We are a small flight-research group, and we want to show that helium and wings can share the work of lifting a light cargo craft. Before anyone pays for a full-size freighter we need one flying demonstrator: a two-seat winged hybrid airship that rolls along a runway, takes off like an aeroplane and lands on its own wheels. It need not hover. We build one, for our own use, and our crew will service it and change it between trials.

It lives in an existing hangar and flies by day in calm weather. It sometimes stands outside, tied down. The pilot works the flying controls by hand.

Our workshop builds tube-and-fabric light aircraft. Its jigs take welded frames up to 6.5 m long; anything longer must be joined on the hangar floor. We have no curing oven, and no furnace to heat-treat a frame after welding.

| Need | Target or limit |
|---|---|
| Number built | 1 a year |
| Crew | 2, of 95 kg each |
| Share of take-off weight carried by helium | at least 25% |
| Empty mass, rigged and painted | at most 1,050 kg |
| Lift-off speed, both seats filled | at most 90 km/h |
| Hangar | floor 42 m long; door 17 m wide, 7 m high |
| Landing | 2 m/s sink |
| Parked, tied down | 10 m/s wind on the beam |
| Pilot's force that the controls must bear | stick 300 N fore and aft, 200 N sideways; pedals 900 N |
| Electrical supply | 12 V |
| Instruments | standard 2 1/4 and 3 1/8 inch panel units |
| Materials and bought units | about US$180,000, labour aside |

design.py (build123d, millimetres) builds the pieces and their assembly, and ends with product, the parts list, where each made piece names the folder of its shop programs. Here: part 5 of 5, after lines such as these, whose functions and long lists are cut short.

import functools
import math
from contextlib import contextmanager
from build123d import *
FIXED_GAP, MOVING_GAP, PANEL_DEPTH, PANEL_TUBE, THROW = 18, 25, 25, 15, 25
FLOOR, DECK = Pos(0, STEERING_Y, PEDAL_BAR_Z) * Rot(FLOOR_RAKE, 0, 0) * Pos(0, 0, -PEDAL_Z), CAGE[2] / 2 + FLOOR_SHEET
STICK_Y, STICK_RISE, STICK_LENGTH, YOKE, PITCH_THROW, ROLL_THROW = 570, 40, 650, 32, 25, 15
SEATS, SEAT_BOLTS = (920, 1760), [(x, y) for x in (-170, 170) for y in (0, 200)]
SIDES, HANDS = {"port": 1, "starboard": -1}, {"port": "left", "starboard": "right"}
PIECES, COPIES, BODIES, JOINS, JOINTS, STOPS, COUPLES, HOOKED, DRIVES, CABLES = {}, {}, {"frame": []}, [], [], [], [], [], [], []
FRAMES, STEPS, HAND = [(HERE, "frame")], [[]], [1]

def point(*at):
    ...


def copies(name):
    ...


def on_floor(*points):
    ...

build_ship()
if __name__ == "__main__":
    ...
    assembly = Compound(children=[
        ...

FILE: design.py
        *copies("Spine diagonal 1220x1.5"),  # Spine diagonal 1220x1.5
        *copies("Spine diagonal 610x2.5"),  # Spine diagonal 610x2.5
        *copies("Spine chord 3358x4.5"),  # Spine chord 3358x4.5
        *copies("Spine chord 4428x3.5"),  # Spine chord 4428x3.5
        *copies("Spine diagonal 1100x3"),  # Spine diagonal 1100x3
        *copies("Spine diagonal 1380x5"),  # Spine diagonal 1380x5
        *copies("Spine diagonal 740x2.5"),  # Spine diagonal 740x2.5
        *copies("Spine chord 4428x5"),  # Spine chord 4428x5
        *copies("Spine chord 728x3.5"),  # Spine chord 728x3.5
        *copies("Spine chord 2416x1.5"),  # Spine chord 2416x1.5
        *copies("Tower"),  # Tower
        *copies("Tower head"),  # Tower head
        *copies("Tower tang"),  # Tower tang
        *copies("Wire lug"),  # Wire lug
        *copies("Tang"),  # Tang
        *copies("Wing truss top boom"),  # Wing truss top boom
        *copies("Keel post"),  # Keel post
        *copies("Wing truss diagonal"),  # Wing truss diagonal
        *copies("Truss end post"),  # Truss end post
        *copies("Wing truss low boom"),  # Wing truss low boom
        *copies("Wing lug packer"),  # Wing lug packer
        *copies("Wing lug"),  # Wing lug
        *copies("Strut lug"),  # Strut lug
        *copies("Lug pad"),  # Lug pad
        *copies("Gear truss top boom"),  # Gear truss top boom
        *copies("Gear truss diagonal"),  # Gear truss diagonal
        *copies("Main leg"),  # Main leg
        *copies("Gear truss low boom"),  # Gear truss low boom
        *copies("Side stay"),  # Side stay
        *copies("Drag stay"),  # Drag stay
        *copies("Pump bracket"),  # Pump bracket
        *copies("Stay spreader"),  # Stay spreader
        *copies("Side stay tang"),  # Side stay tang
        *copies("Truss low tie"),  # Truss low tie
        *copies("Truss raked tie"),  # Truss raked tie
        *copies("Truss top tie"),  # Truss top tie
        *copies("Truss gear top tie"),  # Truss gear top tie
        *copies("Truss gear raked tie"),  # Truss gear raked tie
        *copies("Truss fairing rib"),  # Truss fairing rib
        *copies("Truss fairing rib cap"),  # Truss fairing rib cap
        *copies("Shield standoff"),  # Shield standoff
        *copies("Engine bearer"),  # Engine bearer
        *copies("Engine bed"),  # Engine bed
        *copies("Battery tray"),  # Battery tray
        *copies("Canard beam"),  # Canard beam
        *copies("Canard post outer"),  # Canard post outer
        *copies("Canard post inner"),  # Canard post inner
        *copies("Conduit post 256"),  # Conduit post 256
        *copies("Cockpit slotted lug"),  # Cockpit slotted lug
        *copies("Cockpit lug"),  # Cockpit lug
        *copies("King post 1"),  # King post 1
        *copies("Splice plate"),  # Splice plate
        *copies("Outrigger 1"),  # Outrigger 1
        *copies("Belly strut 930"),  # Belly strut 930
        *copies("Rib 1 lower bow"),  # Rib 1 lower bow
        *copies("Rib 1 upper bow"),  # Rib 1 upper bow
        *copies("King post 2"),  # King post 2
        *copies("Outrigger 2"),  # Outrigger 2
        *copies("Belly strut 1080"),  # Belly strut 1080
        *copies("Rib 2 lower bow"),  # Rib 2 lower bow
        *copies("Rib 2 upper bow"),  # Rib 2 upper bow
        *copies("Longeron 2120"),  # Longeron 2120
        *copies("Stringer clip"),  # Stringer clip
        *copies("King post 3"),  # King post 3
        *copies("Outrigger 3"),  # Outrigger 3
        *copies("Belly strut 1210"),  # Belly strut 1210
        *copies("Rib 3 lower bow"),  # Rib 3 lower bow
        *copies("Rib 3 upper bow"),  # Rib 3 upper bow
        *copies("Longeron 2530"),  # Longeron 2530
        *copies("King post 4"),  # King post 4
        *copies("Outrigger 4"),  # Outrigger 4
        *copies("Belly strut 1300"),  # Belly strut 1300
        *copies("Rib 4 lower bow"),  # Rib 4 lower bow
        *copies("Rib 4 upper bow"),  # Rib 4 upper bow
        *copies("King post 7"),  # King post 7
        *copies("Outrigger 7"),  # Outrigger 7
        *copies("King post 8"),  # King post 8
        *copies("Outrigger 8"),  # Outrigger 8
        *copies("Rib 8 lower bow"),  # Rib 8 lower bow
        *copies("Rib 8 upper bow"),  # Rib 8 upper bow
        *copies("Longeron 3030"),  # Longeron 3030
        *copies("King post 9"),  # King post 9
        *copies("Outrigger 9"),  # Outrigger 9
        *copies("Rib 9 lower bow"),  # Rib 9 lower bow
        *copies("Rib 9 upper bow"),  # Rib 9 upper bow
        *copies("Outrigger 10"),  # Outrigger 10
        *copies("Rib 10 lower bow"),  # Rib 10 lower bow
        *copies("Rib 10 upper bow"),  # Rib 10 upper bow
        *copies("King post 11"),  # King post 11
        *copies("Outrigger 11"),  # Outrigger 11
        *copies("Rib 11 lower bow"),  # Rib 11 lower bow
        *copies("Rib 11 upper bow"),  # Rib 11 upper bow
        *copies("Outrigger 12"),  # Outrigger 12
        *copies("Belly strut 720"),  # Belly strut 720
        *copies("Rib 12 lower bow"),  # Rib 12 lower bow
        *copies("Rib 12 upper bow"),  # Rib 12 upper bow
        *copies("King post 13"),  # King post 13
        *copies("Outrigger 13"),  # Outrigger 13
        *copies("Belly strut 610"),  # Belly strut 610
        *copies("Rib 13 lower bow"),  # Rib 13 lower bow
        *copies("Rib 13 upper bow"),  # Rib 13 upper bow
        *copies("Longeron 2660"),  # Longeron 2660
        *copies("Nose strut upper"),  # Nose strut upper
        *copies("Nose strut lower"),  # Nose strut lower
        *copies("Nose hub"),  # Nose hub
        *copies("Nose stringer 1"),  # Nose stringer 1
        *copies("Nose stringer 2"),  # Nose stringer 2
        *copies("Nose stringer 3"),  # Nose stringer 3
        *copies("Nose stringer 4"),  # Nose stringer 4
        *copies("Nose stringer 5"),  # Nose stringer 5
        *copies("Nose stringer 6"),  # Nose stringer 6
        *copies("Nose stringer 7"),  # Nose stringer 7
        *copies("Nose stringer 8"),  # Nose stringer 8
        *copies("Nose stringer 9"),  # Nose stringer 9
        *copies("Nose hoop 1 upper"),  # Nose hoop 1 upper
        *copies("Nose hoop 1 lower"),  # Nose hoop 1 lower
        *copies("Nose hoop 2 upper"),  # Nose hoop 2 upper
        *copies("Nose hoop 2 lower"),  # Nose hoop 2 lower
        *copies("Nose hoop 3 upper"),  # Nose hoop 3 upper
        *copies("Nose hoop 3 lower"),  # Nose hoop 3 lower
        *copies("Nose hoop 4 upper"),  # Nose hoop 4 upper
        *copies("Nose hoop 4 lower"),  # Nose hoop 4 lower
        *copies("Tail strut upper"),  # Tail strut upper
        *copies("Tail strut lower"),  # Tail strut lower
        *copies("Tail stay upper"),  # Tail stay upper
        *copies("Tail stay lower"),  # Tail stay lower
        *copies("Tail spar"),  # Tail spar
        *copies("Elevator bracket"),  # Elevator bracket
        *copies("Rib 14 lower bow"),  # Rib 14 lower bow
        *copies("Rib 14 upper bow"),  # Rib 14 upper bow
        *copies("Tail boom"),  # Tail boom
        *copies("Rudder conduit stub"),  # Rudder conduit stub
        *copies("Rudder conduit post"),  # Rudder conduit post
        *copies("Fin spar"),  # Fin spar
        *copies("Fin rib 1"),  # Fin rib 1
        *copies("Fin rib 2"),  # Fin rib 2
        *copies("Fin rib 3"),  # Fin rib 3
        *copies("Fin rib 4"),  # Fin rib 4
        *copies("Fin rib 5"),  # Fin rib 5
        *copies("Fin edge tube"),  # Fin edge tube
        *copies("Fin tip"),  # Fin tip
        *copies("Hinge fork"),  # Hinge fork
        *copies("Lower fin spar"),  # Lower fin spar
        *copies("Lower fin rib 1"),  # Lower fin rib 1
        *copies("Lower fin rib 2"),  # Lower fin rib 2
        *copies("Lower fin rib 3"),  # Lower fin rib 3
        *copies("Lower fin edge tube"),  # Lower fin edge tube
        *copies("Lower fin tip"),  # Lower fin tip
        *copies("Tail bulkhead"),  # Tail bulkhead
        *copies("Cockpit steering brace"),  # Cockpit steering brace
        *copies("Cockpit fore floor rail"),  # Cockpit fore floor rail
        *copies("Cockpit aft floor rail"),  # Cockpit aft floor rail
        *copies("Cockpit post 1"),  # Cockpit post 1
        *copies("Crush sleeve"),  # Crush sleeve
        *copies("Cockpit post 2"),  # Cockpit post 2
        *copies("Cockpit post 3"),  # Cockpit post 3
        *copies("Cockpit rail"),  # Cockpit rail
        *copies("Cockpit nose brace"),  # Cockpit nose brace
        *copies("Cockpit dash post"),  # Cockpit dash post
        *copies("Cockpit spring post"),  # Cockpit spring post
        *copies("Lever bearer"),  # Lever bearer
        *copies("Cockpit wire lug"),  # Cockpit wire lug
        *copies("Cockpit seat bar"),  # Cockpit seat bar
        *copies("Cockpit pedal bar"),  # Cockpit pedal bar
        *copies("Steering beam"),  # Steering beam
        *copies("Cockpit conduit post"),  # Cockpit conduit post
        *copies("Pedal stop"),  # Pedal stop
        *copies("Head tube"),  # Head tube
        *copies("Steering bush"),  # Steering bush
        *copies("Nose fork"),  # Nose fork
        *copies("Steering stem"),  # Steering stem
        *copies("Stem seat"),  # Stem seat
        *copies("Collar 50"),  # Collar 50
        *copies("Steering arm"),  # Steering arm
        *copies("Screw M6x80"),  # Screw M6x80
        *copies("Lock nut M6"),  # Lock nut M6
        *copies("Rod end"),  # Rod end
        *copies("Screw M6x25"),  # Screw M6x25
        *copies("Nose wheel rim"),  # Nose wheel rim
        *copies("Nose tyre"),  # Nose tyre
        *copies("Wheel bearing outer ring"),  # Wheel bearing outer ring
        *copies("Wheel bearing inner ring"),  # Wheel bearing inner ring
        *copies("Axle spacer 64"),  # Axle spacer 64
        *copies("Axle spacer 56"),  # Axle spacer 56
        *copies("Axle"),  # Axle
        *copies("Washer M20"),  # Washer M20
        *copies("Lock nut M20"),  # Lock nut M20
        *copies("Conduit fitting 30"),  # Conduit fitting 30
        *copies("Conduit nut"),  # Conduit nut
        *copies("Cockpit side"),  # Cockpit side
        *copies("Cockpit floor"),  # Cockpit floor
        *copies("Pedal foot"),  # Pedal foot
        *copies("Pedal arm"),  # Pedal arm
        *copies("Rudder bar"),  # Rudder bar
        *copies("Pedal"),  # Pedal
        *copies("Hinge eye"),  # Hinge eye
        *copies("Hinge bush"),  # Hinge bush
        *copies("Screw M6x60"),  # Screw M6x60
        *copies("Screw M6x40"),  # Screw M6x40
        *copies("Pedal spring"),  # Pedal spring
        *copies("Stick foot"),  # Stick foot
        *copies("Stick box"),  # Stick box
        *copies("Pitch conduit arm"),  # Pitch conduit arm
        *copies("Pitch conduit bracket"),  # Pitch conduit bracket
        *copies("Stick bush"),  # Stick bush
        *copies("Stick yoke"),  # Stick yoke
        *copies("Stick"),  # Stick
        *copies("Stick grip"),  # Stick grip
        *copies("Torque tube"),  # Torque tube
        *copies("Collar 30"),  # Collar 30
        *copies("Aileron arm"),  # Aileron arm
        *copies("Screw M8x50"),  # Screw M8x50
        *copies("Lock nut M8"),  # Lock nut M8
        *copies("Stick spring"),  # Stick spring
        *copies("Throttle quadrant"),  # Throttle quadrant
        *copies("Throttle lever"),  # Throttle lever
        *copies("Brake quadrant"),  # Brake quadrant
        *copies("Brake lever"),  # Brake lever
        *copies("Seat"),  # Seat
        *copies("Pitot head"),  # Pitot head
        *copies("Instrument panel"),  # Instrument panel
        *copies("Airspeed indicator"),  # Airspeed indicator
        *copies("Screw M4x10"),  # Screw M4x10
        *copies("Altimeter"),  # Altimeter
        *copies("Compass"),  # Compass
        *copies("Tachometer"),  # Tachometer
        *copies("Vent control"),  # Vent control
        *copies("Ignition switch"),  # Ignition switch
        *copies("Fuel shut-off"),  # Fuel shut-off
        *copies("Radio"),  # Radio
        *copies("Helium gauge"),  # Helium gauge
        *copies("Fuel gauge"),  # Fuel gauge
        *copies("Pump switch"),  # Pump switch
        *copies("Breaker unit"),  # Breaker unit
        *copies("Master switch"),  # Master switch
        *copies("Washer M10"),  # Washer M10
        *copies("Flange bolt M10x50"),  # Flange bolt M10x50
        *copies("Tank shell"),  # Tank shell
        *copies("Tank end"),  # Tank end
        *copies("Tank neck"),  # Tank neck
        *copies("Fuel cock"),  # Fuel cock
        *copies("Fuel sender"),  # Fuel sender
        *copies("Filler cap"),  # Filler cap
        *copies("Screw M8x25"),  # Screw M8x25
        *copies("Fuel pump"),  # Fuel pump
        *copies("Screw M6x12"),  # Screw M6x12
        *copies("Battery"),  # Battery
        *copies("Turnbuckle M8"),  # Turnbuckle M8
        *copies("Turnbuckle M12"),  # Turnbuckle M12
        *copies("Screw M12x40"),  # Screw M12x40
        *copies("Lock nut M12"),  # Lock nut M12
        *copies("Oleo cylinder"),  # Oleo cylinder
        *copies("Oleo piston"),  # Oleo piston
        *copies("Screw M10x100"),  # Screw M10x100
        *copies("Main wheel rim"),  # Main wheel rim
        *copies("Main tyre"),  # Main tyre
        *copies("Axle spacer 4"),  # Axle spacer 4
        *copies("Brake caliper"),  # Brake caliper
        *copies("Screw M10x30"),  # Screw M10x30
        *copies("Canard bearing"),  # Canard bearing
        *copies("Cell 1 port body"),  # Cell 1 port body
        *copies("Cell 1 starboard body"),  # Cell 1 starboard body
        *copies("Cell 2 port body"),  # Cell 2 port body
        *copies("Cell 2 starboard body"),  # Cell 2 starboard body
        *copies("Cell 3 port body"),  # Cell 3 port body
        *copies("Cell 3 starboard body"),  # Cell 3 starboard body
        *copies("Cell 4 port body"),  # Cell 4 port body
        *copies("Cell 4 starboard body"),  # Cell 4 starboard body
        *copies("Cell 5 port body"),  # Cell 5 port body
        *copies("Cell 5 starboard body"),  # Cell 5 starboard body
        *copies("Cell seam tape"),  # Cell seam tape
        *copies("Cell 1 fore end"),  # Cell 1 fore end
        *copies("Cell 1 aft end"),  # Cell 1 aft end
        *copies("Cell 2 fore end"),  # Cell 2 fore end
        *copies("Cell 2 aft end"),  # Cell 2 aft end
        *copies("Cell 3 fore end"),  # Cell 3 fore end
        *copies("Cell 4 fore end"),  # Cell 4 fore end
        *copies("Cell 4 aft end"),  # Cell 4 aft end
        *copies("Cell 5 fore end"),  # Cell 5 fore end
        *copies("Cell 5 aft end"),  # Cell 5 aft end
        *copies("Load tab round"),  # Load tab round
        *copies("Load tab oval"),  # Load tab oval
        *copies("Vent valve"),  # Vent valve
        *copies("Gas valve"),  # Gas valve
        *copies("Edge hem tape"),  # Edge hem tape
        *copies("Nose cap upper"),  # Nose cap upper
        *copies("Nose cap lower"),  # Nose cap lower
        *copies("Nose cover 1"),  # Nose cover 1
        *copies("Nose cover 2"),  # Nose cover 2
        *copies("Nose cover 3"),  # Nose cover 3
        *copies("Nose cover 4"),  # Nose cover 4
        *copies("Rib hem tape"),  # Rib hem tape
        *copies("Hull cover 1"),  # Hull cover 1
        *copies("Hull cover 2"),  # Hull cover 2
        *copies("Hull cover 3"),  # Hull cover 3
        *copies("Hull cover 4"),  # Hull cover 4
        *copies("Hull cover 7"),  # Hull cover 7
        *copies("Hull cover 8"),  # Hull cover 8
        *copies("Hull cover 9"),  # Hull cover 9
        *copies("Hull cover 10"),  # Hull cover 10
        *copies("Hull cover 11"),  # Hull cover 11
        *copies("Hull cover 12"),  # Hull cover 12
        *copies("Hull cover 13"),  # Hull cover 13
        *copies("Fore skirt"),  # Fore skirt
        *copies("Main skirt"),  # Main skirt
        *copies("Tail cover upper"),  # Tail cover upper
        *copies("Tail cover lower"),  # Tail cover lower
        *copies("Tube plug"),  # Tube plug
        *copies("Tailplane centre cover"),  # Tailplane centre cover
        *copies("Fin cover"),  # Fin cover
        *copies("Fin rib tape"),  # Fin rib tape
        *copies("Fin tip cover"),  # Fin tip cover
        *copies("Lower fin cover"),  # Lower fin cover
        *copies("Lower fin rib tape"),  # Lower fin rib tape
        *copies("Lower fin tip cover"),  # Lower fin tip cover
        *copies("Trim spring"),  # Trim spring
        *copies("Elevator horn"),  # Elevator horn
        *copies("Elevator tube"),  # Elevator tube
        *copies("Rudder spar"),  # Rudder spar
        *copies("Elevator rib 1"),  # Elevator rib 1
        *copies("Rudder rib 2"),  # Rudder rib 2
        *copies("Elevator edge tube"),  # Elevator edge tube
        *copies("Rudder tip"),  # Rudder tip
        *copies("Floating hinge bush"),  # Floating hinge bush
        *copies("Elevator cover"),  # Elevator cover
        *copies("Rudder rib tape"),  # Rudder rib tape
        *copies("Rudder tip cover"),  # Rudder tip cover
        *copies("Rudder rib 1"),  # Rudder rib 1
        *copies("Rudder edge tube"),  # Rudder edge tube
        *copies("Control horn"),  # Control horn
        *copies("Rudder cover"),  # Rudder cover
        *copies("Lower rudder spar"),  # Lower rudder spar
        *copies("Lower rudder rib 1"),  # Lower rudder rib 1
        *copies("Lower rudder rib 2"),  # Lower rudder rib 2
        *copies("Lower rudder edge tube"),  # Lower rudder edge tube
        *copies("Lower rudder tip"),  # Lower rudder tip
        *copies("Lower rudder cover"),  # Lower rudder cover
        *copies("Lower rudder rib tape"),  # Lower rudder rib tape
        *copies("Lower rudder tip cover"),  # Lower rudder tip cover
        *copies("Canard spar"),  # Canard spar
        *copies("Canard rib"),  # Canard rib
        *copies("Canard leading tube"),  # Canard leading tube
        *copies("Canard trailing tube"),  # Canard trailing tube
        *copies("Canard upper rib cap"),  # Canard upper rib cap
        *copies("Canard tip plate"),  # Canard tip plate
        *copies("Canard ring"),  # Canard ring
        *copies("Canard cover left hand"),  # Canard cover left hand
        *copies("Canard root patch"),  # Canard root patch
        *copies("Canard tip"),  # Canard tip
        *copies("Canard arm"),  # Canard arm
        *copies("Truss fairing"),  # Truss fairing
        *copies("Heat shield"),  # Heat shield
        *copies("Wing spar"),  # Wing spar
        *copies("Wing rib"),  # Wing rib
        *copies("Wing trailing tube"),  # Wing trailing tube
        *copies("Wing upper rib cap"),  # Wing upper rib cap
        *copies("Wing lower rib cap"),  # Wing lower rib cap
        *copies("Wing tip plate"),  # Wing tip plate
        *copies("Wing root arm"),  # Wing root arm
        *copies("Conduit post 65"),  # Conduit post 65
        *copies("Wing spar plug"),  # Wing spar plug
        *copies("Wing cover left hand"),  # Wing cover left hand
        *copies("Wing tip left hand"),  # Wing tip left hand
        *copies("Washer M12"),  # Washer M12
        *copies("Screw M12x90"),  # Screw M12x90
        *copies("Lift strut"),  # Lift strut
        *copies("Strut sleeve"),  # Strut sleeve
        *copies("Aileron spar"),  # Aileron spar
        *copies("Aileron rib 1"),  # Aileron rib 1
        *copies("Aileron edge tube"),  # Aileron edge tube
        *copies("Aileron cover"),  # Aileron cover
        *copies("Engine mount"),  # Engine mount
        *copies("Mount sleeve"),  # Mount sleeve
        *copies("Engine"),  # Engine
        *copies("Propeller shaft"),  # Propeller shaft
        *copies("Engine plate"),  # Engine plate
        *copies("Rebound ring"),  # Rebound ring
        *copies("Snubbing washer"),  # Snubbing washer
        *copies("Screw M10x70"),  # Screw M10x70
        *copies("Propeller"),  # Propeller
        *copies("Crush plate"),  # Crush plate
        *copies("Screw M8x80"),  # Screw M8x80
        *copies("Canard cover right hand"),  # Canard cover right hand
        *copies("Wing cover right hand"),  # Wing cover right hand
        *copies("Wing tip right hand"),  # Wing tip right hand
    ])

    def propellers(turns):
        return {f"{side} propeller": 360 * turns for side in SIDES}

    product = {
        "name": "Dynalifter hybrid airship", "yearly": 1,
        "pieces": PIECES, "bodies": BODIES, "joins": JOINS, "joints": JOINTS, "stops": STOPS, "couples": COUPLES, "springs": HOOKED, "drives": DRIVES,
        # One 12 V rail: an 18 Ah battery with the master contactor, charged by each engine's 250 W alternator (18 A). Grey leads have two or more cores.
        # Master switch: a two-core lead to the battery box closes the contactor's coil circuit (0.7 A).
        # Starter and alternator of each engine, behind the 125 A fuse: a red and a black lead of 25 mm2 from the battery, along the wing truss.
        # Panel, behind the 15 A fuse: red and black to the breaker unit, and from its five breakers a two-core lead each to the radio (3 A),
        # the two halves of the pump switch (3 A each), the ignition switch (5 A) and the fuel gauge (1 A), which has a two-core lead to its sender.
        # Each boost pump (1.3 A): red from the pump switch, black to the battery. Each engine's own diaphragm pump draws through it when it is off.
        # Start and stop: a four-core lead from the ignition switch pulls in each starter, or earths the two magnetos. The engines run on without the rail.
        # Tachometers: a two-core lead from each engine's pick-up, which also powers them. The fuel cock and the vent valves are worked by Bowden cables.
        # Clear hoses: from the pitot head to airspeed indicator and altimeter, and from every cell's valve to the helium gauge of its side.
        # Brakes are hydraulic, and the controls have no motors or encoders.
        "cables": CABLES,
        "order": STEPS[0],
        "rolls": {"along": [0, -1, 0], "wheels": [["nose wheel", "Nose tyre-1"], ["port wheel", "Main tyre-1"], ["starboard wheel", "Main tyre-2"]]},
        "tools": [{"on": f"Seat-{k}", "at": point(*on_floor((0, y + 100, DECK + 3))), "payload_kg": 95} for k, y in enumerate(SEATS, 1)],
        "carries": [{"on": ["Seat-1", "Seat-2"], "newtons": 1900}],
        "show": [{"move": {**propellers(1), "stick pitch": PITCH_THROW}, "seconds": 1},
                 {"move": {**propellers(3), "stick pitch": -PITCH_THROW}, "seconds": 1},
                 {"move": {**propellers(5), "stick pitch": 0, "stick roll": ROLL_THROW, "rudder bar": THROW}, "seconds": 1},
                 {"move": {**propellers(7), "stick roll": -ROLL_THROW, "rudder bar": -THROW}, "seconds": 1},
                 {"move": {**propellers(9), "stick roll": 0, "rudder bar": 0, "brake lever": 30, "port throttle": 30, "starboard throttle": 30}, "seconds": 0.7},
                 {"move": {**propellers(16), "roll": 4000, "stick pitch": -10}, "seconds": 2}],
        # Lift area times coefficient at lift-off: wings, 11 m2; the fairings in the propellers' stream, 2.4 m2; canards at 9.5 degrees, 3.5 m2 x 0.8; tailplane, 16 m2 x 0.15; hull, 185 m2 x 0.05: 28 m2 in all. These are estimates.
        # Two 75 kW engines on 1.75 m propellers give 5.0 kN at rest and 4.0 kN at 75 km/h: a ground run of about 120 m, a climb of 2.5 m/s and a top speed near 90 km/h.
        # Rated loads: 2.8 kN up and 1 kN down on a wing, 0.65 kN on a canard, 2.4 kN on the tailplane, 4 kN on the fins, 8 kN on a main wheel, 6.8 kN on the nose wheel.
        # The oleo struts take about 2.1 kJ, too little for the 4.35 kJ of a landing at 2 m/s, and must be larger. The ribs take a wind of 10 m/s on the beam. Parked, it is tied down at the nose and at both main legs.
        "spec": {"grams": 870000, "size": [None, 36600, None], "volts": 12,
                 "loads": [{"joint": "stick pitch", "newtons": 300}, {"joint": "stick roll", "newtons": 200}, {"joint": "rudder bar", "newtons": 900}]},
    }
